We need a pedestal hydraulic rock breaker boom, complete with its hammer and an electric power unit. The buyer is an integrator who is fitting it beside a jaw crusher at one quarry. When oversize rock bridges the feed, the operator has to break it and rake the pieces in without anyone climbing down. If it works there he'll standardise on it, so plan on 40 a year.

The boom carries a 950 kg hammer that gives at least 1,800 J a blow. The tool tip has to get out to 6.3 m from the swing centre. With the tool upright it must work out to 4.1 m, and somewhere in its range down to 3 m below the floor it stands on. It has to cover 150° of swing. The operator will rake sideways and drag with the hammer, whatever we tell him. It lives outdoors in rain and stone dust. Keep the whole lot under 6.5 tonnes.

The site gives us 400 V three-phase for a 37 kW main motor, and eight M36 foundation bolts: two rows 756 mm apart, four bolts at 166 mm in each. The power unit goes on the same floor to one side, no more than 10 m sideways from the swing centre and no more than 3 m back, because behind that is the loader's way. Its panel must face the way the arm looks. Leave 500 mm, the usual body-crush gap, between anything the arm can reach and the unit, with its cabinet open or shut. Shop-wise we have the usual heavy fabrication set-up: saws, plate cutting, brakes, welding, lathes, machining centres and a paint booth, with heat treaters, grinders, foundries, forges, rubber and plastics moulders and hydraulics dealers within reach.

---

**Reach and the links**

The tip has to reach 6.3 m, yet the tool must also stand upright at 4.1 m and 3 m below the floor. A hammer fixed to the end of a two-part arm would be upright in only one line of poses, so I need three links in the vertical plane: boom, dipper and a tilting hammer. I take 2,400 mm for the boom and 1,710 mm for the dipper. The tool tip lies 2,760 mm below the wrist and 295 mm ahead of it.

The cylinders' real stroke decides what that gives. The boom moves from 10.6° below level to 86° above. The dipper never comes straighter than 10.6° to the boom. With those limits the tip reaches 7.01 m, and an upright tool 4.61 m. With the boom at its lowest and the hammer still upright, the tip is 3.43 m below the floor.

**Lifting it**

I estimate 615 kg for the boom, 565 for the dipper, 190 for each cylinder and 1,360 for the hammer with its box and bracket. Stretched out, the moment at the boom's foot is (615 × 1.2 + 190 × 1.2 + 565 × 3.1 + 190 × 3.2 + 1,360 × 5.3) × 9.81, about 103 kN·m.

A 140 mm bore at 22 MPa pushes with 339 kN. The lift cylinder's shortest lever is 0.39 m, at the top of its travel. Even the full moment there would ask only 264 kN. The dipper and tilt cylinders lift by pulling, with 199 kN. Their worst cases, taken the same way, are about 133 and 77 kN. One size therefore serves all three axes, and the site keeps one set of seals for them.

The rod is 90 mm. At 2,395 mm between pins, and counting the whole length as rod, it buckles at π²EI/L² = 1,160 kN, 3.4 times the push. A 70 mm rod would leave 1.26. Each arm cylinder has a holding valve set to 24 MPa, so a burst hose doesn't drop the arm.

**Swinging through 150° with no gears**

A slewing ring with a pinion would turn further than anyone asks. For 57 kN·m on a 400 mm pitch radius, though, its teeth would carry 143 kN, and they would take every hammer shock in stone dust. A single long cylinder on a 230 mm crank has only about 60 mm of lever left at 75°, so 8 to 10 kN·m.

I use two cross-connected cylinders of 100 mm bore, lying inside the pedestal. One pushes while the other pulls. Straight ahead they give (173 + 130) kN × 0.189 m = 57 kN·m, at 60° 31, and at 75° still 18. One of them passes dead centre at about 66°, and its rod then crosses the swing axis. A single long king pin would stand in its way, so the post hangs on two short 80 mm pins, 605 mm apart.

Stopping the arm needs care. Over the last 11° a hollow nose on the piston enters a seal in the cylinder's cap, and the trapped oil leaves through six 0.6 mm holes that close one by one. Welded stops end the travel at 85° each way.

**Plate boxes and their pins**

At 40 a year I don't want patterns for a dozen castings that would change with the next site. The links are S355 plate, laser-cut up to 25 mm and flame-cut above, welded, then bored in line so that weld distortion doesn't reach the pins.

For the boom I compare two plain slabs with a box. The box is 240 mm deep and 330 wide, with 12 mm sides and 16 mm top and bottom plates. Its section modulus is 1.15 million mm³ on 15,600 mm² of steel. Slabs of the same depth and modulus need 28,700 mm² and twist easily when the operator rakes. The dipper cylinder's 339 kN enters 310 mm above the box's middle. That couple of 105 kN·m gives 91 MPa if the box has to take all of it on one side of the lugs.

The forks are wide, for stiffness against side load, but a cylinder's eye is only 90 mm thick. At the boom's lift anchor, carried by the outer cheeks alone, the 80 mm pin would bend to about 540 MPa. Saddles close to the eye bring that down to about 175. The pins are 42CrMo4, hardened and ground. The links turn on phosphor bronze bushes and the cylinder eyes on case-hardened ones, all behind dust seals.

**The hammer**

Oil lifts the striker, then oil and nitrogen drive it down. At 17 MPa the difference between the upper and lower rings gives 8 kN, and nitrogen at 1 MPa on the 100 mm shank gives another 8. Over 110 mm that is 1.8 kJ before the gas is compressed. I estimate 2,000 J in all.

When the rock gives way, the striker's land runs into an oil pocket, which slows it before it meets steel. The hammer then stops until the tool is pressed in again.

Since the operator will rake with it, the hammer sits in a closed box with wear plates at the foot, not between open side plates. Rubber buffers and acetal guides keep the cell off the steel. Back head, body and front head are drawn together by four M30 bolts.

**Power unit and hoses**

The pump gives 90 L/min. At 22 MPa that is 33 kW of oil, which fills a 37 kW motor. The motor stands upright over the pump. A bolted roof keeps the rain off and lifts away, so that a crane can reach the motor.

The unit's place takes some thought. Set 4 m to the side with its panel facing forward, it would need to move so far back for the open door to clear the arm that its roof would stand about 3.5 m behind the swing centre. I put it out past the arm's reach instead, with its outermost points 8.1 m to the side and 2.6 m back. The price is about 10 m each of pressure and return hose. I estimate 0.3 MPa lost in the pressure line.

Steel pipes run along the boom, with hoses at the joints. The arm's eight hoses from the valve bank arch over a rest on the pedestal, so lift and swing don't pull them tight. Motor, pump, valves, filters, cooler, switchgear and seals are bought.

**Putting it up and keeping it going**

The bed takes the eight foundation bolts in its outward-facing channels. With the arm stretched ahead, the rearmost bolts carry about 60 kN each at rest. The pedestal goes onto the plinth with eight M24 bolts, the front ones reached through 60 mm holes in its deck. Swing cylinders, post, boom, dipper and bracket follow, each pin locked by a keeper plate on one side. The hammer is bolted on with ten M24, then come valves, power unit and hoses.

**Check against the brief**

- Tip reach 6.3 m: met, 7.0 m.
- Upright tool at 4.1 m, and 3 m below the floor: met, 4.6 m and 3.4 m.
- Swing 150°: met, 170°.
- Raking and dragging with the hammer: missed, because the dipper can yield when a cylinder is held on its end stop. The worst force there has still to be worked out.
- 950 kg hammer: met on all three lifting axes, with box and bracket included.
- 1,800 J a blow: to be tested; 2,000 J estimated.
- Gap of 500 mm: not assured. It is about 535 mm at the worst point of the door's swing, but 1 mm of error at the swing stops moves the tip about 36 mm. The unit must stand 100 mm further out, which the 10 m allows.
- Unit within 10 m and 3 m, panel facing forward: met, 8.1 m (9.0 m with the door open) and 2.6 m.
- Foundation bolts: pattern met, rows 756 mm apart and bolts at 166 mm; their load in raking must be calculated for the worst pose.
- 400 V and 37 kW motor: met.
- Under 6.5 t: 5.9 t estimated dry, plus about 0.4 t for 460 L of oil. That is too close to call, so the weights must be summed piece by piece, and the whole weighed.
- Rain and dust: to be tested in service.
- 40 a year: the processes suit it, as only the rubber plugs need moulds; the shop hours are yet to be added up.
- Nobody climbing down: open. The joystick box, which plugs into the cabinet, isn't in the model yet and must be specified.

The weak spots are my own trades. Swing torque falls to 8 kN·m at the stops, so heavy raking belongs within 60° of the middle. He'll rake beyond that too, and at 75° only 2.9 kN is left at 6.3 m. The buyer must say what force he needs there; more takes larger swing cylinders. The swing cylinders have no holding valves, because one must pass dead centre freely. If an arm cylinder is held on its end stop while others push, I estimate 780 kN or more on its rod, and the dipper can yield locally. Fully out, the tilt cylinder has a lever of only 0.214 m. With boom and dipper as drawn, the other two can then pull the tip against 77 kN upward and 65 kN inward. That is 240 kN·m at the wrist, so 1,120 kN on the tilt rod. The operator must work off the stroke ends. There are no position sensors; he steers by eye. He will drag on the end stops all the same, so before release the worst such force must be found over the whole range, and the dipper, cylinder eyes and gland screws drawn here strengthened to carry it without yielding, with the pins, lugs, piston bolts and welds in that line checked for the same force. The model still has the dipper, cylinder eyes and gland screws without this strengthening. The added weight must be counted again in the lifting forces and the 6.5 t.

design.py (build123d, millimetres) builds the pieces and their assembly, and ends with product, the parts list, where each made piece names the folder of its shop programs. Its other words: bodies: what moves as one, the first standing still; joins: how the copies of a body hold; joints: a tree, each at 0 in the pose drawn; stops: copies that meet at the end of a range; loops: pins that close a linkage; cables: drawn only; order: each copy with the way it comes from, and how far; show: about six seconds of the product at work; stands: false if it is held, hung or bolted down; mounted: what a wall, door or bench holds; digs: goes into the ground; yearly: how many are made in a year; spec: the ratings, loads, sizes and flows of such a product; drives: what moves each axis; tools: tool points with their payload. Part 1 of 5:

FILE: design.py
"""Pedestal rock breaker boom: swing post, boom, dipper, boxed hammer and roofed power unit."""
import math
from types import SimpleNamespace

from build123d import *


# ---------------------------------------------------------------- axes
# A link's frame has X along the link, Y toward its back and Z along the pins, toward the far side.
FOOT = (220, 1405)  # lift axis: ahead of the swing axis, above the floor
BOOM_LENGTH, DIPPER_LENGTH = 2400, 1710
BOOM_RISE, DIPPER_RISE = 39, -5  # degrees above level; the hammer hangs plumb
ORIGIN, ELBOW, WRIST = (0, 0), (BOOM_LENGTH, 0), (DIPPER_LENGTH, 0)
LIFT_BASE, LIFT_END = (600, 910), (1925, -305)  # on the post, on the boom
DIP_BASE, DIP_END = (490, 270), (-515, 305)  # on the boom, on the dipper
TILT_BASE, TILT_END = (190, 548), (757, 320)  # on the dipper, on the bracket
SWING_TRAVEL, SWING_LEVEL = 170, 1085
SWING_BASE = (940, 190)  # anchors inside the pedestal
EAR_RADIUS, EAR_ANGLE = 230, 55
EAR_PIN = (EAR_RADIUS * math.cos(math.radians(EAR_ANGLE)), EAR_RADIUS * math.sin(math.radians(EAR_ANGLE)))
PRESSURE, RELIEF, HAMMER_RELIEF = 22, 23, 20  # MPa: at work, at the main relief valve, and in the hammer's line

# ---------------------------------------------------------------- pivots
MAIN_PIN, SWING_PIN = 80, 45  # the arm cylinders take the main size too
PIN_PLAY, PRESS, BUSH_WALL = 0.2, 0.08, 7.5  # pressing a bush in leaves 0.12 of play
BUSH_SEAT, BUSH_LENGTH, DUST_SEAL, LEAD_IN = MAIN_PIN + 2 * BUSH_WALL, 84, 8, 1
BOSS, SPACER, WELD_GAP = 140, 120, 0.4
CHEEK, SIDE_GAP, THRUST = 25, 5, 4.8  # each thrust washer is faced to suit its welded fork
WIDE, MIDDLE, NARROW = 165, 135, 90  # half the gap inside the three sizes of fork
NIPPLE, NIPPLE_PITCH, GREASE_WAY, GREASE_GROOVE = 16, 1.5, 6, 4
GREASE_OFFSET = {MAIN_PIN: 20, SWING_PIN: 14}  # the grease comes out so far from a pin's middle, square to its load
EYE_GAP, EYE_FLAT = 2, 1  # beside an arm cylinder's eye; the depth of its nipple's seat
EYE_NIPPLE, EYE_THREAD, EYE_NIPPLE_ANGLE = 6, 8, 135  # M6, so far from the neck, where a pulled eye hardly bends: 90 MPa at 199 kN, against 255 at its side
SADDLE_GAP, SADDLE_RING = 58, 85  # saddles carry the spacers of the wide forks close to the eye
BIG_KEEPER = SimpleNamespace(length=130, width=46, thick=12, bite=10, bolt=16, pitch=96, offset=14, head=22, washer=(25.4, 17, 3.4))
SMALL_KEEPER = SimpleNamespace(length=76, width=30, thick=8, bite=6, bolt=10, pitch=50, offset=10, head=16, washer=(16.6, 10.7, 2.5))
KEEPER_WAY = dict(foot=20, elbow=180, wrist=-90, lift_base=180, lift_end=95, dip_base=70, dip_end=165, tilt_base=-125, tilt_end=-133)

# ---------------------------------------------------------------- cylinders
ARM_RAM = SimpleNamespace(bore=140, wall=15.5, rod=90, stroke=980, closed=1465, pin=MAIN_PIN, eye=70, eye_thick=90, neck=90, dust=DUST_SEAL,
                          cap=26, spigot=8, piston=100, gland=95, flange=45, ring=150, ring_d=215, taper=34, port=80, circle=180, screw=16, screw_length=70,
                          bolt=48, bolt_length=110, recess=(108, 32), socket=24, guide=(22, 25), seal=(55, 12), rod_guide=(20, 40), relief=30, lip=(7.5, 12), stop=50, cushion=0)
SWING_RAM = SimpleNamespace(bore=100, wall=10, rod=50, stroke=430, closed=762, pin=SWING_PIN, eye=46, eye_thick=60, neck=58, dust=5,
                            cap=55, spigot=6, piston=45, gland=69, flange=25, ring=72, ring_d=160, taper=13, port=40, circle=130, screw=12, screw_length=45,
                            bolt=24, bolt_length=70, recess=(40, -3), socket=16, guide=(16, 10), seal=(29, 10), rod_guide=(12, 30), relief=39, lip=(5, 8), stop=0, cushion=44)
GLAND_SCREWS = 8
WIPER, WIPER_WIDTH, WIPER_MOUTH, WIPER_LAND = 10, 7, 6, 3  # open housing after ISO 6195 type A: groove and mouth over the rod, and their widths
EYE_ROOT, CAP_ROOT, RING_ROOT, PLATE_ROOT = 6, 3, 2, 4  # root faces of the weld grooves, which are drawn unfilled
ROD_LEAD, TUBE_LEAD, PORT_RELIEF = 3, 2.5, (12, 9)  # lead-ins for the seals; the head ring is relieved so far past its port, and then ramps in
# Over the last 11 degrees of the swing, the hollow nose of the piston that runs home enters a seal in a bush in its cap. The oil behind it leaves by a row of
# fine holes in the nose, which pass the seal one by one: 35 MPa at most, and the post meets its stop at 4 degrees a second, with 0.1 to 0.2 kJ. On the way out the seal lifts.
CUSHION, CUSHION_PLAY, CUSHION_SEAL = 50, 0.4, (5, 7)  # the nose, its play in the cap, and the seal's depth and width
BUSH_THREAD, BUSH_PITCH, BUSH_DEPTH, SPANNER_CIRCLE, SPANNER_PIN = 80, 2, 16, 68, (5, 6)  # the cushion bush's M80 x 2, and the holes that it is turned by
CUSHION_HOLE, CUSHION_HOLES = 0.6, range(4, 30, 5)  # from the nose's root
CUSHION_WELL, CUSHION_PORT, CUSHION_WAY, PORT_SEAT = (25, 46), 22, 12, 8  # drilled well behind the bore; the port's place on the cap, its bore, and the depth of its stub's seat
SEAL_DEPTH, GUIDE_DEPTH, O_RING, O_GROOVE, O_DEPTH = 7.5, 1.5, 5, 6, 4
BACKUP = 1.5  # a back-up ring lies behind each O-ring that holds oil pressure across a gap
PORT_RING, FLANGE_RING = 28, 85  # O-rings in the faces of bolted-on units
PORT, PORT_PITCH, PORT_HOLE, STUB, STUB_HEIGHT, STUB_FLOOR = 22, 1.5, 24, 36, 18, 2  # M22 x 1.5 ports
SPOT_FACE, SPOT_DEPTH, PORT_WASHER = 36, 2.5, (30, 22.7, 2)  # ISO 9974-1 face, and its bonded seal
STUB_SEAT = STUB_HEIGHT + PORT_WASHER[2]
VALVE_THICK, VALVE_NOSE, VALVE_PORTS, RAM_PIPE, RAM_PIPE_WALL, PIPE_SOCKET = 40, 150, 110, 16, 2, 12
PIPE_SADDLE, PIPE_BAND = 30, (20, 0.8)
for ram in (ARM_RAM, SWING_RAM):  # places along a cylinder, from its base pin
    ram.outer = ram.bore + 2 * ram.wall
    ram.floor = ram.neck + ram.cap + ram.spigot
    ram.face = ram.floor + ram.piston + ram.stroke + ram.gland
    ram.tube = ram.face - ram.ring - ram.neck - ram.cap
    ram.rod_length = ram.closed - ram.neck - ram.floor - ram.piston + ram.socket
    ram.base_port, ram.head_port = ram.neck + CUSHION_PORT if ram.cushion else ram.floor + 16, ram.face - ram.port
    ram.stub_top, ram.spot_face = ram.outer / 2 + STUB_HEIGHT, ram.ring_d / 2 - SPOT_DEPTH
    ram.valve_height, ram.banjo_height = ram.stub_top + PORT_WASHER[2], ram.spot_face + PORT_WASHER[2]
    ram.pipe_height = ram.valve_height + VALVE_THICK / 2
    ram.pipe_start = ram.base_port + VALVE_NOSE - PIPE_SOCKET
    ram.pipe = ram.head_port - 40 + PIPE_SOCKET - ram.pipe_start
    ram.rod_seal, ram.wiper = (ram.gland + ram.flange - 30, ram.lip[1]), ram.gland + ram.flange - WIPER_LAND - WIPER_WIDTH
    ram.o_ring, ram.rod_ring = ram.gland - 17, ram.piston - 11
    ram.rod_ring_bore = ram.rod + 2 * (O_DEPTH - O_RING)
    ram.bush = ram.eye_thick - 2 * ram.dust

# ---------------------------------------------------------------- plinth and pedestal
PLINTH_X, PLINTH_SIZE, PLINTH_Z = 595, (720, 900), 380
BED_FLANGE, BED_WALL, BED_HALF, BED_CROSS = 102, 14, 320, 230
BED_LENGTH, BED_PITCH, BED_RIB, ANCHOR_BAR = PLINTH_SIZE[0] - 40, 166, 16, 40
ANCHORS, BED_RIBS = [(k - 1.5) * BED_PITCH for k in range(4)], [k * BED_PITCH for k in range(-2, 3)]  # M36 foundation bolts between ribs
SOLE, PLINTH_WALL, PLINTH_TOP, PLINTH_INSET = 20, 16, 30, 12
BASE_Z, BASE, BASE_FRONT, BASE_REAR, BASE_HALF = 640, 40, 120, 1140, 490
PLINTH_HEIGHT = BASE_Z - PLINTH_TOP - PLINTH_Z - SOLE
BASE_BOLTS = [(x, y) for x in (340, 520, 700, 880) for y in (-365, 365)]
DRIFT_HOLE = 90  # under the king pins, for the boring bar and a drift
BOX_FRONT, BOX_REAR, BOX_HALF, BOX_Z, BOX_HEIGHT = 215, 1020, 435, BASE_Z + BASE, 805
BOX_END, BOX_SIDE, WINDOW = 25, 20, (520, 265)
DECK_DEPTH, RIB_DEPTH, SOCKET_HOLE = 380, 200, 60  # the deck and ribs that back the swing lugs, and their holes over the base bolts
LUG, TONGUE = 45, 100
FORK = 2 * LUG + TONGUE + 2 * SIDE_GAP
FORK_Z = (BOX_Z, BOX_Z + BOX_HEIGHT - FORK)
EAR, SWING_STOP, SWING_STOP_Z = 30, 40, 760
EAR_GAP = SWING_RAM.eye_thick / 2 + 1
STAND_X, STAND_LENGTH, STAND_WIDTH, STAND_HEIGHT, STAND = 440, 190, 560, 95, 10
HOSE_REST = (70, 170, 260, 32)  # width and height of its stem and of its bar
STAND_PATH = [(-STAND_LENGTH / 2 + STAND, 0), (-STAND_LENGTH / 2 + STAND, STAND_HEIGHT - STAND), (STAND_LENGTH / 2 - STAND, STAND_HEIGHT - STAND), (STAND_LENGTH / 2 - STAND, 0)]
BANK_BOLTS, BANK_FOOT = [(x, y) for x in (-35, 35) for y in (-268, 268)], 15
SECTIONS, SECTION_HEIGHT, STEM = (-172, -86, 0, 86, 172), 110, 150  # hammer, tilt, lift, dipper, swing
LOOP_X, LOOP_Z, LOOP_STEP = 270, 2070, 40  # centre of the hoses' slack loops, each section's a step wider
BANK_PORTS = [(x, y) for x in (-35, 35) for y in SECTIONS[:4]]
SHOCK_PORTS = [(x, SECTIONS[4]) for x in (-35, 35)]

# ---------------------------------------------------------------- post, boom and dipper
POST_WALL, POST_BACK, POST_WAIST, POST_FRONT, POST_PAD = 20, 125, 200, 475, 155
POST_INSIDE = 2 * (MIDDLE - POST_WALL)
WELD_LAND = 15  # each pad stands at least so far beyond its tongue
POST_BOTTOM, POST_SHOULDER, POST_CHIN = FORK_Z[0] + LUG + SIDE_GAP - WELD_LAND, 1340, 800
PAD_Z = (POST_BOTTOM, 1295)
WEB, BOOM_FLANGE, DIPPER_FLANGE, DIAPHRAGM, INSET, BACKING = 12, 16, 14, 10, 6, 12
BOOM_TOP, BOOM_BOTTOM, BOOM_START, BOOM_THROAT, BOOM_END = 80, -160, 150, 340, 2180
BOOM_DECK, BOOM_KEEL = BOOM_TOP - INSET, BOOM_BOTTOM + INSET
BOOM_DIAPHRAGMS = (BOOM_THROAT + 10, 700, 1250, 1750, BOOM_END - 20)  # the first two under the lugs, the last two over the saddles
BOOM_BACKING = (BOOM_THROAT + 30, BOOM_END - 30)
NOSE = 91
DIPPER_TOP = [(-325, 455), (-60, 457), (DIPPER_LENGTH + 15, 70)]  # inner face of the top plate
DIPPER_BOTTOM = [(-190, 120), (1190, -66), (DIPPER_LENGTH, -85)]  # outer face of the bottom plate
TILT_SADDLE = (-20, 230)  # its feet: beside the top plate's bend, and over the first diaphragm
DIPPER_DIAPHRAGMS, PLATE_BEND = (TILT_SADDLE[1] - DIAPHRAGM, 1100), 50
PAD_START, PAD_SIZE = 905, (165, 200, 25)
BELLY_START, BELLY_SIZE = 850, (330, 220, 20)  # the wear plate that meets the rock when the dipper rakes
PIPE, PIPE_WALL, PIPE_BEND = 25, 3, 60
UNION = 46  # across the flats of a 25S nut; a spanner needs 41 round the pipe's axis
PIPE_SIDE, PIPE_LEVEL, PIPE_PITCH = NARROW + CHEEK + 50, 156, 60
PIPE_START, PIPE_STAGGER, BOOM_PIPE = 330, 70, (1650, 30, 40)  # straight, bend, straight
CLAMP_AT, CLAMP_HALF, CLAMP_BOLTS, TAB = (950, 1920), 20, 46, 12
COCK_AT, COCK_SLOPE, COCK_LENGTH, COCK_CLAMP, COCK_PAD = (855, 115), -10, 150, 128, 25
COCK_PIPES = dict(inlet=(140, 90, 40), outlet=(100, 45, 50))  # straight, bend, straight
FERRULE, FERRULE_GRIP = 90, 25

# ---------------------------------------------------------------- bracket and hammer, from the wrist pin
HAMMER_X, FLANGE_Y, FLANGE, FLANGE_X, FLANGE_HALF = 295, -300, 30, (-70, 560), 280
FLANGE_BOLTS = [(-28 + 138 * k, s) for k in range(5) for s in (-240, 240)]
GUSSET, BRACKET_GUSSET_X = 16, 470
CASE_HALF, CASE_SIDE, CASE_WALL, CASE_BEND = 165, 16, 10, 30
CASE_TOP, CASE_BOTTOM, CASE_FOOT, WEAR = FLANGE_Y - FLANGE, -2010, 50, 12
CASE_INSIDE, CASE_FRONT, CASE_BACK, CASE_WAIST = CASE_HALF - CASE_SIDE, 470, 20, 120
CASE_FRONT_PATH = [(CASE_FRONT - 65, CASE_INSIDE - CASE_WALL), (CASE_FRONT, CASE_INSIDE - CASE_WALL), (CASE_FRONT, CASE_WALL - CASE_INSIDE), (CASE_FRONT - 65, CASE_WALL - CASE_INSIDE)]
CASE_BACK_PATH = [(CASE_WAIST, CASE_BOTTOM), (CASE_WAIST, -1400), (CASE_BACK, -1270), (CASE_BACK, CASE_TOP)]
GAS_PLUG, PORT_PLUG, PIN_PLUG, HOSE_Y = (120, -592, 75), (85, -908, 180, 70), 56, -915
LAYER, CELL, CELL_CORNER, TIE, TIE_AT, TIE_HOLE, TIE_DEPTH = 25, 220, 30, 30, 76, 32, 55
CELL_Y, FRONT_HEAD, BODY, NOSE_SPIGOT, CROWN = CASE_BOTTOM + 2 * LAYER, 600, 600, 200, 110
BUFFER_SQUEEZE, BUFFER_FINGER = 5, 30  # the bracket's flange presses the buffers together by so much; their fingers find the walls
BACK_HEAD = FLANGE_Y + BUFFER_SQUEEZE - CELL_Y - FRONT_HEAD - BODY - 4 * LAYER
CELL_SWING = math.ceil((CELL - 2 * CELL_CORNER) * math.sqrt(2) + 2 * CELL_CORNER)  # across its corners
TIE_LENGTH, TIE_THREAD = TIE_DEPTH + BODY + BACK_HEAD + 35, 70
TIES = [(x, y) for x in (-TIE_AT, TIE_AT) for y in (-TIE_AT, TIE_AT)]
TOOL, TOOL_TIP, TOOL_SHOULDER, TOOL_STUB, TOOL_TRAVEL = 105, -800, 315, 80, 70  # along the cell, from its foot
TOOL_BUSH_LENGTH, TOOL_LIP, THRUST_Z = 130, 84, 400
LOWER_BUSH, BUSH_WAY, UPPER_BUSH, UPPER_BUSH_Z = 150, 144, 140, THRUST_Z - TOOL_BUSH_LENGTH  # the upper bush passes freely up to its own seat
BUSH_PIN, BUSH_PINS = 16, [(LOWER_BUSH / 2 + 1, 90), (UPPER_BUSH / 2 + 1, UPPER_BUSH_Z + 75)]  # each lies in a slot across its bush
TOOL_PIN, TOOL_PIN_AT, TOOL_PIN_Z, STOP_PIN, STOP_PIN_AT = 36, 55, 165, 20, 90
TOOL_NIPPLE_Z = UPPER_BUSH_Z + 30  # feeds a groove in the upper bush, from which the grease runs down the tool to the lower one
PIN_PLUGS = [(HAMMER_X + s * 102, CELL_Y + TOOL_PIN_Z) for s in (-1, 1)]
PLUG_LIP, PLUG_WALL, PLUG_SQUEEZE, PLUG_BARB, PLUG_TAB = 4, 4, 1, (8, 1.5, 7), (20, 10)  # barb: width, catch, length; tab: width, reach
STRIKER_LOWER, STRIKER_LAND, STRIKER_UPPER, STRIKER_PLAY = 103, 110, 100, 0.1
STRIKER_Z, LAND_Z, LAND_LENGTH, STRIKER_STROKE, STRIKER_LENGTH = 405, 105, 225, 170, 825
RETAINER, RETAINER_Z, RETAINER_NOSE, REGISTER = 140, LAND_Z + LAND_LENGTH + STRIKER_STROKE, 25, (150, 10)
# Pressed on the rock, the tool lifts the striker 60, out of its pocket, and opens the pressure gallery under its land. At 140 of lift the land's slots reach
# the pilot, and the valve puts pressure on the larger upper face. At 70, on the way down, the waist joins pilot and return, and the valve goes back.
# With 17 MPa of oil and 1 MPa of nitrogen this is about 2,000 J a blow, 550 blows a minute on 90 L/min.
# When the tool breaks through, the land runs into its pocket and drives the oil out by two tapering slots: one blank, at 85 MPa or less, that lands at 0.5 m/s.
# Over the last 22 of that way two vents in the shank join the pocket to the drain. It stays under 2 MPa, a quarter of what would lift the striker against
# the gas, so the hammer stops until the tool is pressed in again.
POCKET, VENT_LIFT, FLUTE, FLUTE_RUN = 52, 22, 10, 32  # slots and vents are round-bottomed flutes; the slots' length
SLOT_DEPTHS, VENT_DEPTH, STEP_EDGE = (3, 1.5), 1, 1  # the slots at the land's face and at their ends; the corners of the step are broken
GALLERIES = [(LAND_Z + POCKET, 30), (LAND_Z + 173, 16), (LAND_Z + 199, 48), (RETAINER_Z - 40, 30)]  # pressure, pilot, return, upper chamber: start and width
# What leaks past the striker's fits is caught ahead of each pair of seals and led to the return, so the seals see little more than its back pressure.
DRAINS = [(LAND_Z - 53, 14), (RETAINER_Z + 36, 14)]
WAYS = [(z + width / 2, min(width - 6, 24)) for z, width in GALLERIES + DRAINS]  # drilled from the valve's face: height and diameter
WAIST, OIL_GROOVES = (119, 84, 4), (55, 75, 95)  # from the land's lower face: the waist, its length and depth, and the grooves that even out the oil film
BODY_SEALS, RETAINER_SEALS, HAMMER_SEAL = (6, 23), (60, 92), 12
RAMP_RISE, RAMP_RUN, DRAIN_DEPTH = 2, 6, 3  # the retainer's O-rings enter, and cross the upper drain, over ramps of 18 degrees
VALVE_FACE, HAMMER_VALVE_Z, HAMMER_VALVE, ACCUMULATOR = CELL / 2 - 2, 305, (90, 140, 540), (130, 50)  # the valve's face is milled and ground
HAMMER_VALVE_BOLTS = [(y, z) for y in (-38, 38) for z in (-200, -85, 85, 200)]

# ---------------------------------------------------------------- power unit: X along it from the front posts, Y across from its middle
UNIT_AT, UNIT_TURN, UNIT_LENGTH, UNIT_HALF = (900, 7500), -2.5, 1500, 472
TUBE, TUBE_WALL, SKID, LEG = 50, 4, 100, 80
RAIL_Y = UNIT_HALF - TUBE / 2
RIDGE, ROOF_PITCH, ROOF_HALF, ROOF_X, ROOF, ROOF_BEND = 1920, 32.5, 578, (-412, 1690), 4, 8
RIDGE_BAR = (10, 70)  # flat bar on edge: the rafters bear on it with their whole section when the unit hangs by its eyes
ROOF_SLOPE, ROOF_COS = math.tan(math.radians(ROOF_PITCH)), math.cos(math.radians(ROOF_PITCH))
EAVE = RIDGE - ROOF_HALF * ROOF_SLOPE
ROOF_PATH = [(-ROOF_HALF, EAVE - 30), (-ROOF_HALF, EAVE), (0, RIDGE), (ROOF_HALF, EAVE), (ROOF_HALF, EAVE - 30)]
POST_TOP, REAR_POST_Z = RIDGE - RAIL_Y * ROOF_SLOPE - TUBE / ROOF_COS, 720
# The roof, with its rafters and ridge, rests on the posts and is bolted to them by four cleats
CLEAT, CLEAT_WIDTH, CLEAT_BEND, CLEAT_LEGS, CLEAT_HOLES = 8, 40, 12, (102, 70), (-52, -84)
CLEAT_Y, CLEAT_Z = UNIT_HALF - TUBE, POST_TOP + TUBE / 2 * ROOF_SLOPE
CLEAT_PATH = [(0, -CLEAT_LEGS[0]), (0, 0), (-CLEAT_LEGS[1] * ROOF_COS, CLEAT_LEGS[1] * ROOF_COS * ROOF_SLOPE)]
TANK_X, TANK_TOP, TANK_WALL, LID = 595, 870, 5, 10
TANK_LENGTH = UNIT_LENGTH - TANK_X
CLEANOUT, CLEANOUT_BORE, COVER, COVER_CIRCLE, COVER_BOLTS = (1027, 510), 420, 560, 500, 12
RING, RING_THREAD, GASKET, GASKET_SQUEEZE, COVER_THICK, UNIT_FOOT, ROOF_EYE = 25, 16.5, 4, 0.8, 8, 10, 15  # the threads in the tank's flanges are blind
BAFFLE_X, BAFFLE_HEIGHT, BAFFLE_GAP = 900, 500, 200  # between the down pipes and the strainer; the oil goes round its near end, by the cleanout
DOWN_PIPE, DOWN_PIPE_WALL, DOWN_PIPE_LENGTH, DOWN_PIPE_SLOPE = 60, 4, 640, 45
GAUGE_AT, GAUGE_PITCH, DRAIN_AT = (1400, 655), 254, (1380, 125)
SUCTION_AT, SUCTION_BORE, SUCTION_BOLTS = (300, 300), 80, [(x, y) for x in (-45, 45) for y in (-45, 45)]
SHELF_Z, SHELF, MOTOR_X = 700, 20, 310
MOTOR_SPIGOT, MOTOR_CIRCLE, MOTOR_FLANGE, MOTOR_RIM, MOTOR_HOLE, MOTOR_SHAFT = 350, 400, 450, 24, 18.5, 60  # IEC 225 flange FF400
BELL, BELL_FLANGE, PUMP_PILOT, PUMP_BOLTS, PUMP_SHAFT = 280, 20, 127, 181, 32  # SAE C two-bolt flange
COOLER_AT, COOLER_BOLTS = (1200, -100), [(x, y) for x in (-200, 200) for y in (-150, 150)]
FILTER_AT, FILTER_BOLTS = (720, 340), [(x, y) for x in (-78, 78) for y in (-78, 78)]
MANIFOLD_AT, MANIFOLD_BOLTS = (740, -200), [(-50, 0), (50, 0)]
BREATHER_AT, SWITCH_AT = (1300, 330), (1100, 250)
CABINET_Z, CABINET_HALF, CABINET_HEIGHT, CABINET_DEPTH, SHEET = 1145, 490, 920, 377, 2
DOOR_FRAME, DOOR_GAP, DOOR_SEAL, SEAL_WALL = 6, 13, 18, 2  # the hollow seal is squeezed into the gap
SHELL_PATH = [(-CABINET_DEPTH, CABINET_HALF - SHEET), (-SHEET, CABINET_HALF - SHEET), (-SHEET, SHEET - CABINET_HALF), (-CABINET_DEPTH, SHEET - CABINET_HALF)]
DOOR_X = -CABINET_DEPTH - DOOR_FRAME - DOOR_GAP - SHEET
DOOR_PATH = [(DOOR_X + DOOR_GAP, SHEET - CABINET_HALF), (DOOR_X + SHEET, SHEET - CABINET_HALF), (DOOR_X + SHEET, CABINET_HALF - SHEET), (DOOR_X + DOOR_GAP, CABINET_HALF - SHEET)]
PANEL_X = -30
PANEL_PATH = [(-SHEET, -380), (PANEL_X + SHEET, -380), (PANEL_X + SHEET, 380), (-SHEET, 380)]
CABINET_BOLTS, SLEEVE, SLEEVE_WALL = [(y, z) for y in (-RAIL_Y, RAIL_Y) for z in (-330, 330)], 20, 4
BUTTONS, LATCHES = [(y, z) for z in (60, -18) for y in (125, 265)], [(-370, -300), (-370, 328)]
HINGES, HINGE_AT, HINGE_LEAF = (-340, 300), (DOOR_X - 8, CABINET_HALF - 6), 3  # ahead of the door, so that it opens under the roof
DOOR_SWING = 178  # until its top corner meets the roof
HINGE_HOLES, LEAF_HOLE, KNUCKLE_HOLE = (-14, 14), 46, -15  # the screws' heights, and their distances from the pin
LEAF_SCREWS = [(HINGE_AT[0] + LEAF_HOLE, z + up) for z in HINGES for up in HINGE_HOLES]
KNUCKLE_SCREWS = [(HINGE_AT[1] + KNUCKLE_HOLE, z + up) for z in HINGES for up in HINGE_HOLES]
GLAND_X, SOCKET_THREAD, SOCKETS = -190, 32, [(-250, -385), (-130, -385)]
GLANDS = {"mains": (-300, 32), "motor": (-200, 32), "fan": (-100, 20), "level": (-40, 20), "filter": (20, 20), "earth": (300, 20), "valves": (100, 25)}  # place and thread
GLAND_SIZES = {32: (40, 22), 25: (30, 14), 20: (24, 9)}  # across flats, and the cable that it grips
PANEL_HOLE, LATCH_FLATS, PILOT = 22.5, 20, 3.7  # each latch is keyed in the door by two flats
DIN_RAILS, DIN_LENGTH = (-40, -260), 620
BREAKER_AT, STARTER_AT, GEAR_SCREWS = (200, 240), (-150, 240), 135


def frame(origin, x, z):
    return Plane(origin=origin, x_dir=x, z_dir=z).location


WORLD = Location()
ARM = frame((0, 0, 0), (-1, 0, 0), (0, 1, 0))
BOOM = ARM * Pos(*FOOT) * Rot(Z=BOOM_RISE)
DIPPER = BOOM * Pos(*ELBOW) * Rot(Z=DIPPER_RISE - BOOM_RISE)
HAMMER = DIPPER * Pos(*WRIST) * Rot(Z=-DIPPER_RISE)
CELL_AT = HAMMER * Pos(HAMMER_X, CELL_Y) * Rot(X=-90)
BODY_AT = CELL_AT * Pos(Z=FRONT_HEAD)
BANK = Pos(STAND_X, 0, BOX_Z + BOX_HEIGHT + STAND_HEIGHT)
UNIT = Pos(*UNIT_AT) * Rot(Z=UNIT_TURN)
LID_TOP = UNIT * Pos(Z=TANK_TOP + LID)
CABINET = UNIT * Pos(Z=CABINET_Z)


def point(link, *xyz):
    return (link * Pos(*xyz)).position


def way(link, *xyz):
    return (point(link, *xyz) - link.position).normalized()


def facing_x(x):
    """For a plate drawn in y and z, thick toward +x."""
    return frame((x, 0, 0), (0, 1, 0), (1, 0, 0))


def facing_y(y):
    """For a plate drawn in x and z, thick toward -y."""
    return frame((0, y, 0), (1, 0, 0), (0, -1, 0))


def pair(link, inside, thick):
    """The near and the far plate of a fork."""
    return [link * Pos(Z=-inside - thick), link * Pos(Z=inside)]


def ends(link, half):
    """Frames on the near and the far face of a boss, with Z outward."""
    return [link * Pos(Z=-half) * Rot(X=180), link * Pos(Z=half)]


def across(link, start, toward):
    """For a plate between a link's sides: it runs from start, and is thick toward its left."""
    return link * Pos(*start) * Rot(Z=math.degrees(math.atan2(toward[1] - start[1], toward[0] - start[0]))) * Rot(X=-90)


def height_on(path, x):
    (x0, y0), (x1, y1) = next((a, b) for a, b in zip(path, path[1:]) if x <= b[0])
    return y0 + (y1 - y0) * (x - x0) / (x1 - x0)


def circle_of(diameter, count, start=0):
    return [(diameter / 2 * math.cos(a), diameter / 2 * math.sin(a)) for a in (math.radians(start + 360 * k / count) for k in range(count))]


def cylinder_between(name, size, base, end, pin_way, roll, nipples=0):
    """Frames of a cylinder: eyes with Z along the pins and their nipples on the side of Y, and turned pieces with Z along the rod and the ports toward Y."""
    length, line = (end - base).length, frame(base, end - base, pin_way)
    eye, barrel = line * Rot(X=nipples), line * Rot(X=roll) * Rot(Y=90)
    out = length - size.closed
    return SimpleNamespace(name=name, size=size, base=base, end=end, pin_way=pin_way, length=length, out=out, stroke=size.stroke - size.stop, barrel=barrel,
                           eyes=[eye, eye * Pos(length) * Rot(Y=180)], piston=barrel * Pos(Z=size.floor + out), gland=barrel * Pos(Z=size.face - size.gland),
                           valve=barrel * Pos(0, size.valve_height, size.base_port))


ACROSS, UP = Vector(0, 1, 0), Vector(0, 0, 1)
LIFT = cylinder_between("lift", ARM_RAM, point(ARM, *LIFT_BASE), point(BOOM, *LIFT_END), ACROSS, 55, nipples=180)
DIP = cylinder_between("dipper", ARM_RAM, point(BOOM, *DIP_BASE), point(DIPPER, *DIP_END), ACROSS, 55)
TILT = cylinder_between("tilt", ARM_RAM, point(DIPPER, *TILT_BASE), point(HAMMER, *TILT_END), ACROSS, 55)
ARM_RAMS = [LIFT, DIP, TILT]
SWING_RAMS = [cylinder_between(name, SWING_RAM, Vector(SWING_BASE[0], s * SWING_BASE[1], SWING_LEVEL), Vector(-EAR_PIN[0], s * EAR_PIN[1], SWING_LEVEL), UP, 90)
              for name, s in (("near swing", -1), ("far swing", 1))]
RAMS = ARM_RAMS + SWING_RAMS


def pin_head(link, at, inside, key):
    """On the near cheek of a fork: Z out of it, X toward the keeper."""
    return link * Pos(*at, -inside - CHEEK) * Rot(Z=KEEPER_WAY[key]) * Rot(X=180)


MAIN_PINS = [pin_head(BOOM, ORIGIN, WIDE, "foot"), pin_head(BOOM, ELBOW, WIDE, "elbow"), pin_head(HAMMER, ORIGIN, WIDE, "wrist")]
LONG_PINS = [pin_head(BOOM, LIFT_END, WIDE, "lift_end")]
KING_PINS = [Pos(Z=z + FORK) for z in FORK_Z]
MIDDLE_PINS = [pin_head(ARM, LIFT_BASE, MIDDLE, "lift_base"), pin_head(DIPPER, DIP_END, MIDDLE, "dip_end"), pin_head(DIPPER, TILT_BASE, MIDDLE, "tilt_base")]
SHORT_PINS = [pin_head(BOOM, DIP_BASE, NARROW, "dip_base"), pin_head(HAMMER, TILT_END, NARROW, "tilt_end")]
SWING_PINS = [Pos(r.base + UP * (EAR_GAP + EAR)) for r in SWING_RAMS] + [Pos(r.end + UP * (EAR_GAP + EAR)) * Rot(Z=180) for r in SWING_RAMS]
PINS = [(p, MAIN_PIN) for p in MAIN_PINS + LONG_PINS + KING_PINS + MIDDLE_PINS + SHORT_PINS]
# Bosses with bushes: the frame in the middle of each, and half its length.
BOSSES = [(ARM * Pos(*FOOT), WIDE - SIDE_GAP), (DIPPER, WIDE - SIDE_GAP), (DIPPER * Pos(*WRIST), MIDDLE)]
TONGUES = [(Pos(Z=z + FORK / 2), TONGUE / 2) for z in FORK_Z]
BOSS_FACES = [face for link, half in BOSSES + TONGUES for face in ends(link, half)]
BOOM_PIPES = [BOOM * Pos(PIPE_START + k * PIPE_STAGGER, PIPE_LEVEL + (k - 0.5) * PIPE_PITCH, s * PIPE_SIDE) for s in (-1, 1) for k in (0, 1)]
BOOM_CLAMPS = [end for x in CLAMP_AT for end in ends(BOOM * Pos(x, PIPE_LEVEL), PIPE_SIDE)]
COCK_LINE = DIPPER * Pos(*COCK_AT) * Rot(Z=COCK_SLOPE)
COCKS = [COCK_LINE * Pos(Z=s * (MIDDLE + CLAMP_HALF + COCK_PAD)) for s in (-1, 1)]
COCK_CLAMPS = [end for x in (-COCK_CLAMP, COCK_CLAMP) for end in ends(COCK_LINE * Pos(x), MIDDLE + CLAMP_HALF + COCK_PAD)]
INLET_PIPES = [c * Rot(Y=180) * Pos(COCK_LENGTH / 2 - FERRULE_GRIP) * Rot(X=180) for c in COCKS]
OUTLET_PIPES = [c * Pos(COCK_LENGTH / 2 - FERRULE_GRIP) * Rot(X=180) for c in COCKS]


def pipe_end(first, angle, last):
    """The far end of a pipe that starts along X and bends toward Y; Z points out of it."""
    return Pos(first, PIPE_BEND) * Rot(Z=angle) * Pos(last, -PIPE_BEND) * Rot(Y=90)


BOOM_PIPE_STARTS = [p * Pos(BOOM_PIPE[0]) * Rot(Y=180) for p in BOOM_PIPES]
HOSE_ENDS = ([p * pipe_end(*BOOM_PIPE) for p in BOOM_PIPE_STARTS] + [p * Rot(Y=-90) for p in BOOM_PIPE_STARTS]
             + [p * pipe_end(*COCK_PIPES["inlet"]) for p in INLET_PIPES] + [p * pipe_end(*COCK_PIPES["outlet"]) for p in OUTLET_PIPES])


# ================================================================ features that many pieces share
MIN_Z = (Align.CENTER, Align.CENTER, Align.MIN)
COARSE = {6: 1, 8: 1.25, 10: 1.5, 12: 1.75, 16: 2, 24: 3, 30: 3.5, 48: 5}
CLEAR = {8: 9, 10: 11, 12: 13.5, 16: 17.5, 24: 26, 36: 39, 48: 50}
HEXAGON = {8: (13, 5.3), 10: (16, 6.4), 12: (18, 7.5), 16: (24, 10), 24: (36, 15), 48: (75, 30)}  # across flats, head
DRILL_POINT = 0.3  # of the diameter, at 118 degrees


def belt(*wheels):
    """An outline drawn anticlockwise round circles (x, y, radius). A negative radius is a hollow; (x, y) is a corner."""
    wheels = [(Vector(w[0], w[1]), w[2] if len(w) > 2 else 0) for w in wheels]
    spans = list(zip(wheels, wheels[1:] + wheels[:1]))
    headings = [math.atan2((b - a).Y, (b - a).X) + math.asin((r - s) / (b - a).length) for (a, r), (b, s) in spans]
    edges = []
    for k, ((a, r), (b, s)) in enumerate(spans):
        before, after = headings[k - 1], headings[k]
        side = lambda heading: Vector(math.sin(heading), -math.cos(heading))
        if r:
            turn = math.copysign(math.copysign(1, r) * (after - before) % math.tau, r)
            edges.append(Edge.make_three_point_arc(a + side(before) * r, a + side(before + turn / 2) * r, a + side(after) * r))
        edges.append(Edge.make_line(a + side(after) * r, b + side(after) * s))
    return Face(Wire(edges))


def oblong(x0, x1, y0, y1, radius=0):
    return belt((x0 + radius, y0 + radius, radius), (x1 - radius, y0 + radius, radius), (x1 - radius, y1 - radius, radius), (x0 + radius, y1 - radius, radius))


def centred(width, height, radius=0, at=ORIGIN):
    return oblong(at[0] - width / 2, at[0] + width / 2, at[1] - height / 2, at[1] + height / 2, radius)


def slot(start, end, width):
    return belt((*start, width / 2), (*end, width / 2))


def disc(diameter, at=ORIGIN):
    return Face(Wire.make_circle(diameter / 2, Plane((*at, 0))))


def holes_at(points, diameter, at=ORIGIN):
    return [(at[0] + x, at[1] + y, diameter) for x, y in points]


def plate(outline, thick, holes=(), cutouts=()):
    """A flat piece on XY: its outline, its cut-outs and its round holes (x, y, diameter)."""
    with BuildPart() as part:
        with BuildSketch():
            add(outline)
            for cutout in cutouts:
                add(cutout, mode=Mode.SUBTRACT)
        extrude(amount=thick)
        for x, y, diameter in holes:
            with Locations((x, y, thick)):
                Hole(diameter / 2)
    return part.part


def seated(outline, thick, seat):
    """A plate with a bush's seat at its origin, and a lead-in on top."""
    with BuildPart() as part:
        extrude(outline, amount=thick, dir=(0, 0, 1))
        with Locations((0, 0, thick)):
            CounterSinkHole(seat / 2, seat / 2 + LEAD_IN, counter_sink_angle=90)
    return part.part


def bevelled(blank, root):
    """A plate with a 45 degree bevel on both faces along the edge that is welded right through. root lies on that edge, with X out of it."""
    box = blank.bounding_box()
    depth = (box.size.Z - PLATE_ROOT) / 2
    with BuildPart() as part:
        add(blank)
        for face, out in ((0, -1), (box.size.Z, 1)):
            wedge = belt((-depth - 1, face + out), (1, face + out), (1, face - out * (depth + 1)))
            extrude(root * (Plane.XZ * wedge), amount=box.diagonal, both=True, mode=Mode.SUBTRACT)
    return part.part


def cross_plate(length, width, thick):
    return plate(oblong(0, length, -width / 2, width / 2), thick)


def bends_of(path, thick, radius):
    """For each corner of a strip that is thick toward its left: the bend's centre, its angle (left positive) and its radius on the path."""
    found = []
    for a, b, c in zip(path, path[1:], path[2:]):
        into, out = (Vector(b) - Vector(a)).normalized(), (Vector(c) - Vector(b)).normalized()
        angle = math.atan2(into.cross(out).Z, into.dot(out))
        on_path = radius + thick if angle > 0 else -radius
        found.append((Vector(b) - into * on_path * math.tan(angle / 2) + Vector(-into.Y, into.X) * on_path, angle, on_path))
    return found


def strip_section(path, thick, radius):
    """The section of a plate that is bent along a path."""
    bends = bends_of(path, thick, radius)
    first, last = (Vector(path[1]) - Vector(path[0])).normalized(), (Vector(path[-1]) - Vector(path[-2])).normalized()
    return belt(path[0], *[(c.X, c.Y, r) for c, _, r in bends], path[-1], (path[-1][0] - last.Y * thick, path[-1][1] + last.X * thick),
                *[(c.X, c.Y, thick - r) for c, _, r in reversed(bends)], (path[0][0] - first.Y * thick, path[0][1] + first.X * thick))


def section_of(profile):
    """The half section of a round piece about Z, from (diameter, z) corners."""
    return Face(Wire.make_polygon([(d / 2, 0, z) for d, z in profile]))


def turned(profile):
    with BuildPart() as part:
        revolve(section_of(profile), Axis.Z)
    return part.part


def sleeve(outer, bore, length, edge=1):
    """Corners of a plain sleeve with its four edges chamfered."""
    return [(bore, edge), (bore + 2 * edge, 0), (outer - 2 * edge, 0), (outer, edge), (outer, length - edge), (outer - 2 * edge, length), (bore + 2 * edge, length), (bore, length - edge)]


def ring(outer, bore, length):
    return turned([(bore, 0), (outer, 0), (outer, length), (bore, length)])


def groove(surface, floor, start, width, ramp=0):
    return [(surface, start - ramp), (floor, start), (floor, start + width), (surface, start + width + ramp)]


def wiper_seat(rod, inner, end, out=1):
    """Corners from the open mouth in the face at end, through the wiper's groove, to the bore inner."""
    front, back = end - out * WIPER_LAND, end - out * (WIPER_LAND + WIPER_WIDTH)
    return [(rod + WIPER_MOUTH, end), (rod + WIPER_MOUTH, front), (rod + WIPER, front), (rod + WIPER, back), (inner, back)]


def stud(at, toward, diameter, length, mode=Mode.ADD):
    with Locations(Plane(origin=at, z_dir=toward)):
        Cylinder(diameter / 2, length, align=MIN_Z, mode=mode)


def bore(at, toward, diameter, depth):
    stud(at, toward, diameter, depth, Mode.SUBTRACT)


def drilled(at, toward, diameter, depth):
    """A blind hole that ends in the drill's point."""
    tip = section_of([(0, 0), (diameter, 0), (diameter, depth), (0, depth + DRILL_POINT * diameter)])
    place = Plane(origin=at, z_dir=toward)
    revolve(place * tip, Axis(place.origin, place.z_dir), mode=Mode.SUBTRACT)


def tapped(at, toward, diameter, depth):
    """A blind coarse thread, drilled three pitches deeper."""
    bore(at, toward, diameter, depth)
    drilled(at, toward, diameter - COARSE[diameter], depth + 3 * COARSE[diameter])


def block(x, y, z, radius=0, mode=Mode.ADD):
    """A block between the limits x, y and z, with its upright edges rounded."""
    extrude(Pos(Z=z[0]) * oblong(*x, *y, radius), amount=z[1] - z[0], dir=(0, 0, 1), mode=mode)


def hexagon(at, toward, flats, length, mode=Mode.ADD):
    place = Plane(origin=at, z_dir=toward)
    extrude(place * belt(*circle_of(flats / math.cos(math.pi / 6), 6)), amount=length, dir=place.z_dir, mode=mode)


def box_tube(width, height, length, start=0, end=0):
    """Hollow section along Z; start and end are mitres that rise toward X."""
    with BuildPart() as part:
        with BuildSketch(Plane.XY.offset(-width)):
            RectangleRounded(width, height, 2 * TUBE_WALL)
            RectangleRounded(width - 2 * TUBE_WALL, height - 2 * TUBE_WALL, TUBE_WALL, mode=Mode.SUBTRACT)
        extrude(amount=length + 2 * width)
        split(bisect_by=Plane((0, 0, 0), z_dir=(-math.tan(math.radians(start)), 0, 1)), keep=Keep.TOP)
        split(bisect_by=Plane((0, 0, length), z_dir=(-math.tan(math.radians(end)), 0, 1)), keep=Keep.BOTTOM)
    return part.part


def bent_pipe(first, angle, last):
    with BuildPart() as part:
        with BuildLine() as path:
            run = Line((0, 0), (first, 0))
            bend = JernArc(run @ 1, run % 1, PIPE_BEND, angle)
            Line(bend @ 1, bend @ 1 + (bend % 1) * last)
        with BuildSketch(Plane.YZ):
            Circle(PIPE / 2)
            Circle(PIPE / 2 - PIPE_WALL, mode=Mode.SUBTRACT)
        sweep(path=path.line)
    return part.part


def saddle(pin, first, last):
    """A ring round a spacer, on a foot from first to last."""
    return plate(belt(first, last, (*pin, SADDLE_RING)), CHEEK, [(*pin, SPACER + WELD_GAP)])


def pivot(at, diameter, keeper_way=None, keeper=BIG_KEEPER):
    """The bore for a pin, and the two tapped holes for its keeper."""
    if keeper_way is None:
        return [(*at, diameter)]
    bolts = [point(Pos(*at) * Rot(Z=keeper_way), diameter / 2 + keeper.offset, s * keeper.pitch / 2) for s in (-1, 1)]
    return [(*at, diameter)] + [(b.X, b.Y, keeper.bolt) for b in bolts]


def keeper_way(key, near):
    return KEEPER_WAY[key] if near else None


# ================================================================ bed, plinth and pedestal
def channel(length, holes=()):
    """Along Z, with its back on the axis and its flanges toward Y; the flange at -X takes the holes."""
    half = PLINTH_Z / 2
    with BuildPart() as part:
        with BuildSketch():
            add(oblong(-half, half, 0, BED_FLANGE))
            add(oblong(BED_WALL - half, half - BED_WALL, BED_WALL, BED_FLANGE), mode=Mode.SUBTRACT)
        extrude(amount=length / 2, both=True)
        for z in holes:
            bore((-half, (BED_FLANGE + BED_WALL) / 2, z), (1, 0, 0), CLEAR[36], BED_WALL)
    return part.part


def make_bed_beam():
    return channel(BED_LENGTH, ANCHORS)


def make_bed_cross():
    return channel(2 * BED_HALF)


def make_anchor_bar():
    return plate(centred(BED_LENGTH, BED_FLANGE - BED_WALL), ANCHOR_BAR, holes_at([(x, 0) for x in ANCHORS], CLEAR[36]))


def make_bed_rib():
    return cross_plate(PLINTH_Z - 2 * BED_WALL - ANCHOR_BAR, BED_FLANGE - BED_WALL, BED_RIB)


def make_plinth_sole():
    return plate(centred(*PLINTH_SIZE, 15), SOLE, cutouts=[centred(420, 600, 40)])


def make_plinth_side():
    return plate(centred(PLINTH_SIZE[0] - 2 * PLINTH_INSET, PLINTH_HEIGHT), PLINTH_WALL)


def make_plinth_end():
    return plate(centred(PLINTH_SIZE[1] - 2 * PLINTH_INSET - 2 * PLINTH_WALL, PLINTH_HEIGHT), PLINTH_WALL)


def make_plinth_top():
    return plate(centred(*PLINTH_SIZE, 15), PLINTH_TOP, holes_at(BASE_BOLTS, 24, (-PLINTH_X, 0)), [centred(600, 620, 40)])


def make_base_plate():
    x0, x1, y = BASE_FRONT + 30, BASE_REAR - 30, BASE_HALF - 30
    outline = belt((x0, -y, 30), (x1, -y, 30), (x1, y, 30), (x0, y, 30), (BASE_FRONT - 60, 250, -60), (0, 0, 120), (BASE_FRONT - 60, -250, -60))
    anchors = [(x, s * (BASE_HALF - 70)) for x in (BASE_FRONT + 48, BASE_REAR - 60) for s in (-1, 1)]
    return plate(outline, BASE, holes_at(BASE_BOLTS, CLEAR[24]) + holes_at(anchors, CLEAR[36]) + [(*ORIGIN, DRIFT_HOLE)], [oblong(380, 880, -280, 280, 60)])


def make_pedestal_front():
    return plate(oblong(-BOX_HALF, BOX_HALF, 0, BOX_HEIGHT), BOX_END, cutouts=[centred(*WINDOW, 35, (0, SWING_LEVEL - BOX_Z))])


def make_pedestal_rear():
    return plate(oblong(-BOX_HALF, BOX_HALF, 0, BOX_HEIGHT), BOX_END)


def make_pedestal_side():
    front, rear, top = BOX_FRONT + BOX_END, BOX_REAR - BOX_END, BOX_HEIGHT
    eyes = [(rear - 75, top + 28), (front + 60, top + 40)]
    drain, arch = [(270, 0), (295, 80, -25), (320, 0)], [(810, 0), (885, 110, -75), (960, 0)]
    outline = belt((front, 0), *drain, *arch, (rear, 0), (rear, top), (*eyes[0], 50), (rear - 160, top + 20, -20), (front + 145, top + 20, -20), (*eyes[1], 50), (front, top))
    return plate(outline, BOX_SIDE, holes_at(eyes, 45))


def pedestal_shelf(depth, thick):
    """Behind the pedestal's front, welded to both sides over its whole depth; a socket reaches the base bolts through its holes."""
    front, half = BOX_FRONT + BOX_END, BOX_HALF - BOX_SIDE
    covered = [(x, y) for x, y in BASE_BOLTS if x < front + depth]
    return plate(oblong(0, depth, -half, half), thick, holes_at(covered, SOCKET_HOLE, (-front, 0)))


def make_pedestal_deck():
    return pedestal_shelf(DECK_DEPTH, BOX_END)


def make_pedestal_rib():
    return pedestal_shelf(RIB_DEPTH, BOX_SIDE)


LUG_EDGE, ANCHOR_EDGE, TONGUE_EDGE, EAR_EDGE = Pos(BOX_FRONT), Pos(BOX_REAR - BOX_END - SWING_BASE[0]), Pos(POST_BACK), Pos(POST_WAIST, MIDDLE) * Rot(Z=-90)


def swing_lug_blank():
    return plate(belt((0, 0, 95), (BOX_FRONT, -115), (BOX_FRONT, 115)), LUG, pivot(ORIGIN, MAIN_PIN, 0))


def make_swing_lug():
    return bevelled(swing_lug_blank(), LUG_EDGE)


def make_swing_stop():
    """The post's side lies against it at the end of the swing."""
    face = [point(Rot(Z=SWING_TRAVEL / 2), -u, -MIDDLE) for u in (POST_BACK + 10, POST_BACK + 70)]
    return plate(belt((BOX_FRONT, -230), (BOX_FRONT, -130), *[(p.X, p.Y) for p in face]), SWING_STOP)


def anchor_blank():
    """Takes both swing cylinders, and leads their force along the rear wall into the sides."""
    root, half, y = ANCHOR_EDGE.position.X, BOX_HALF - BOX_SIDE, SWING_BASE[1]
    outline = belt((root, -half), (root, half), (-25, half), (0, y, 46), (-330, 0, -300), (0, -y, 46), (-25, -half))
    return plate(outline, EAR, [hole for s in (-1, 1) for hole in pivot((0, s * y), SWING_PIN, 0, SMALL_KEEPER)])


def make_anchor_plate():
    return bevelled(anchor_blank(), ANCHOR_EDGE)


def make_hose_rest():
    stem, height, bar, depth = HOSE_REST
    outline = belt((-stem / 2, 0), (stem / 2, 0), (stem / 2 + 15, height - 15, -15), (bar / 2 - 10, height + 10, 10), (bar / 2 - 10, height + depth - 10, 10),
                   (10 - bar / 2, height + depth - 10, 10), (10 - bar / 2, height + 10, 10), (-stem / 2 - 15, height - 15, -15))
    return plate(outline, WEB)


def make_valve_stand():
    with BuildPart() as part:
        extrude(strip_section(STAND_PATH, STAND, CASE_BEND), amount=STAND_WIDTH / 2, both=True)
        for x, y in BANK_BOLTS:
            bore((x, STAND_HEIGHT, -y), (0, -1, 0), 10, STAND)
    return part.part

# ================================================================ swing post
def make_post_side():
    outline = belt((POST_BACK, POST_BOTTOM), (300, POST_BOTTOM), (POST_FRONT, POST_CHIN - 5), (POST_FRONT - 25, POST_SHOULDER - 15, 25), (*FOOT, FOOT[0] - POST_BACK), (POST_BACK, 1270),
                   (POST_WAIST - 30, 1215, -30), (POST_WAIST - 30, 975, -30), (POST_BACK, 915))
    return plate(outline, POST_WALL, [(*FOOT, BOSS + WELD_GAP)])


def make_post_front():
    return cross_plate(POST_SHOULDER - 20 - POST_CHIN, POST_INSIDE, POST_WALL)


def make_post_back():
    return cross_plate(PAD_Z[1] - PAD_Z[0] - POST_PAD - 2 * POST_WALL, POST_INSIDE, POST_WALL)


def make_post_pad():
    return cross_plate(POST_PAD, POST_INSIDE, POST_WALL)


def make_post_diaphragm():
    return cross_plate(POST_FRONT - INSET - POST_WALL - POST_BACK, POST_INSIDE, POST_WALL)


def make_post_lid():
    return cross_plate(165, POST_INSIDE, WEB)


def tongue_blank():
    return seated(belt((0, 0, 90), (POST_BACK, -105), (POST_BACK, 105)), TONGUE, BUSH_SEAT)


def make_tongue():
    return bevelled(tongue_blank(), TONGUE_EDGE)


def ear_blank():
    outline = belt((*EAR_PIN, 52), (POST_WAIST, MIDDLE), (POST_FRONT - 10, MIDDLE), (POST_FRONT - 10, MIDDLE + 20), (320, 185, 30))
    return plate(outline, EAR, pivot(EAR_PIN, SWING_PIN, 0, SMALL_KEEPER))


def make_ear():
    return bevelled(ear_blank(), EAR_EDGE)


def lift_lug(near):
    x, z = LIFT_BASE
    return plate(belt((x + 25, z, 100), (330, z + 55, 25), (330, z - 85, 25)), CHEEK, pivot(LIFT_BASE, MAIN_PIN, keeper_way("lift_base", near)))


def make_near_lift_lug():
    return lift_lug(True)


def make_far_lift_lug():
    return lift_lug(False)


def make_post_saddle():
    return saddle(LIFT_BASE, (POST_FRONT - INSET, LIFT_BASE[1] + 75), (POST_FRONT - INSET, POST_CHIN + 10))


def make_pivot_boss():
    return turned(sleeve(BOSS, BUSH_SEAT, 2 * (WIDE - SIDE_GAP)))


def make_wrist_boss():
    return turned(sleeve(BOSS, BUSH_SEAT, 2 * MIDDLE))


def spacer(inside):
    """Fills a fork up to the cylinder's eye."""
    length = inside - ARM_RAM.eye_thick / 2 - EYE_GAP
    return turned([(MAIN_PIN, 0), (SPACER, 0), (SPACER, length - 2), (SPACER - 4, length), (MAIN_PIN + 2, length), (MAIN_PIN, length - 1)])


def make_long_spacer():
    return spacer(WIDE)


def make_middle_spacer():
    return spacer(MIDDLE)


def make_short_spacer():
    return spacer(NARROW)


# ================================================================ boom
def make_boom_side():
    return plate(belt((BOOM_START, BOOM_TOP), (BOOM_START, 20), (BOOM_THROAT - 10, BOOM_BOTTOM), (BOOM_END, BOOM_BOTTOM), (BOOM_END, BOOM_TOP)), WEB)


def make_boom_top():
    return cross_plate(BOOM_END - BOOM_START, 2 * (WIDE - WEB), BOOM_FLANGE)


def make_boom_bottom():
    return cross_plate(BOOM_END - BOOM_THROAT, 2 * (WIDE - WEB), BOOM_FLANGE)


def diaphragm(height, half, thick=DIAPHRAGM, snipe=28):
    """Its cut corners pass the backing bars and vent the box."""
    corners = [(snipe, -half), (height - snipe, -half), (height, snipe - half), (height, half - snipe), (height - snipe, half), (snipe, half), (0, half - snipe), (0, snipe - half)]
    return plate(belt(*corners), thick)


def make_boom_diaphragm():
    return diaphragm(BOOM_DECK - BOOM_KEEL - 2 * BOOM_FLANGE, WIDE - WEB, BOOM_FLANGE)


def make_backing_bar():
    with BuildPart() as part:
        Box(BACKING, BACKING, BOOM_BACKING[1] - BOOM_BACKING[0], align=MIN_Z)
    return part.part


def foot_cheek(near):
    outline = belt((0, 0, 100), (130, -110, 50), (770, -120, 28), (930, -18, 28), (800, 40, 28))
    return plate(outline, CHEEK, pivot(ORIGIN, MAIN_PIN, keeper_way("foot", near)), [slot((420, -40), (730, 0), 62)])


def make_near_foot_cheek():
    return foot_cheek(True)


def make_far_foot_cheek():
    return foot_cheek(False)


def head_cheek(near):
    outline = belt((*ELBOW, 100), (1590, 38, 30), (1430, -48, 25), (1595, -120, 30), (1790, -190, -40), (*LIFT_END, 95))
    holes = pivot(ELBOW, MAIN_PIN, keeper_way("elbow", near)) + pivot(LIFT_END, MAIN_PIN, keeper_way("lift_end", near))
    return plate(outline, CHEEK, holes, [slot((1610, -30), (2030, 5), 72)])


def make_near_head_cheek():
    return head_cheek(True)


def make_far_head_cheek():
    return head_cheek(False)


def boom_lug(near):
    outline = belt((BOOM_START + 15, BOOM_DECK), (720, BOOM_DECK), (720, BOOM_DECK + 20), (*DIP_BASE, 96), (455, 335, 55), (BOOM_START + 30, 160, 30))
    return plate(outline, CHEEK, pivot(DIP_BASE, MAIN_PIN, keeper_way("dip_base", near)))


def make_near_boom_lug():
    return boom_lug(True)


def make_far_boom_lug():
    return boom_lug(False)


def make_saddle():
    """Carries a long spacer close to the lift cylinder's eye."""
    (x, y), first, last = LIFT_END, BOOM_DIAPHRAGMS[-2] - 5, BOOM_DIAPHRAGMS[-1] + BOOM_FLANGE
    outline = belt((first, BOOM_KEEL), (first, BOOM_KEEL - 15), (x - 130, y + 80, -40), (x - 80, y), (x + 85, y), (last, BOOM_KEEL - 15), (last, BOOM_KEEL))
    return plate(outline, CHEEK, cutouts=[disc(SPACER + WELD_GAP, LIFT_END)])


def make_clamp_tab():
    return plate(belt((-25, BOOM_DECK - PIPE_LEVEL), (25, BOOM_DECK - PIPE_LEVEL), (15, 55, 10), (-15, 55, 10)), TAB, [(0, 0, 8)])


def make_boom_pipe():
    return bent_pipe(*BOOM_PIPE)


# ================================================================ dipper
def make_dipper_side():
    rise = DIPPER_FLANGE + INSET
    top, bottom = [(x, y + rise) for x, y in DIPPER_TOP], [(x, y - INSET) for x, y in DIPPER_BOTTOM]
    outline = belt((bottom[0][0] - 15, bottom[0][1]), bottom[1], (*WRIST, NOSE), top[1], (top[0][0] - 20, top[0][1]))
    return plate(outline, WEB, [(*WRIST, BOSS + WELD_GAP)])


def dipper_flange(path):
    with BuildPart() as part:
        extrude(strip_section(path, DIPPER_FLANGE, PLATE_BEND), amount=MIDDLE - WEB, both=True)
    return part.part


def make_dipper_top():
    return dipper_flange(DIPPER_TOP)
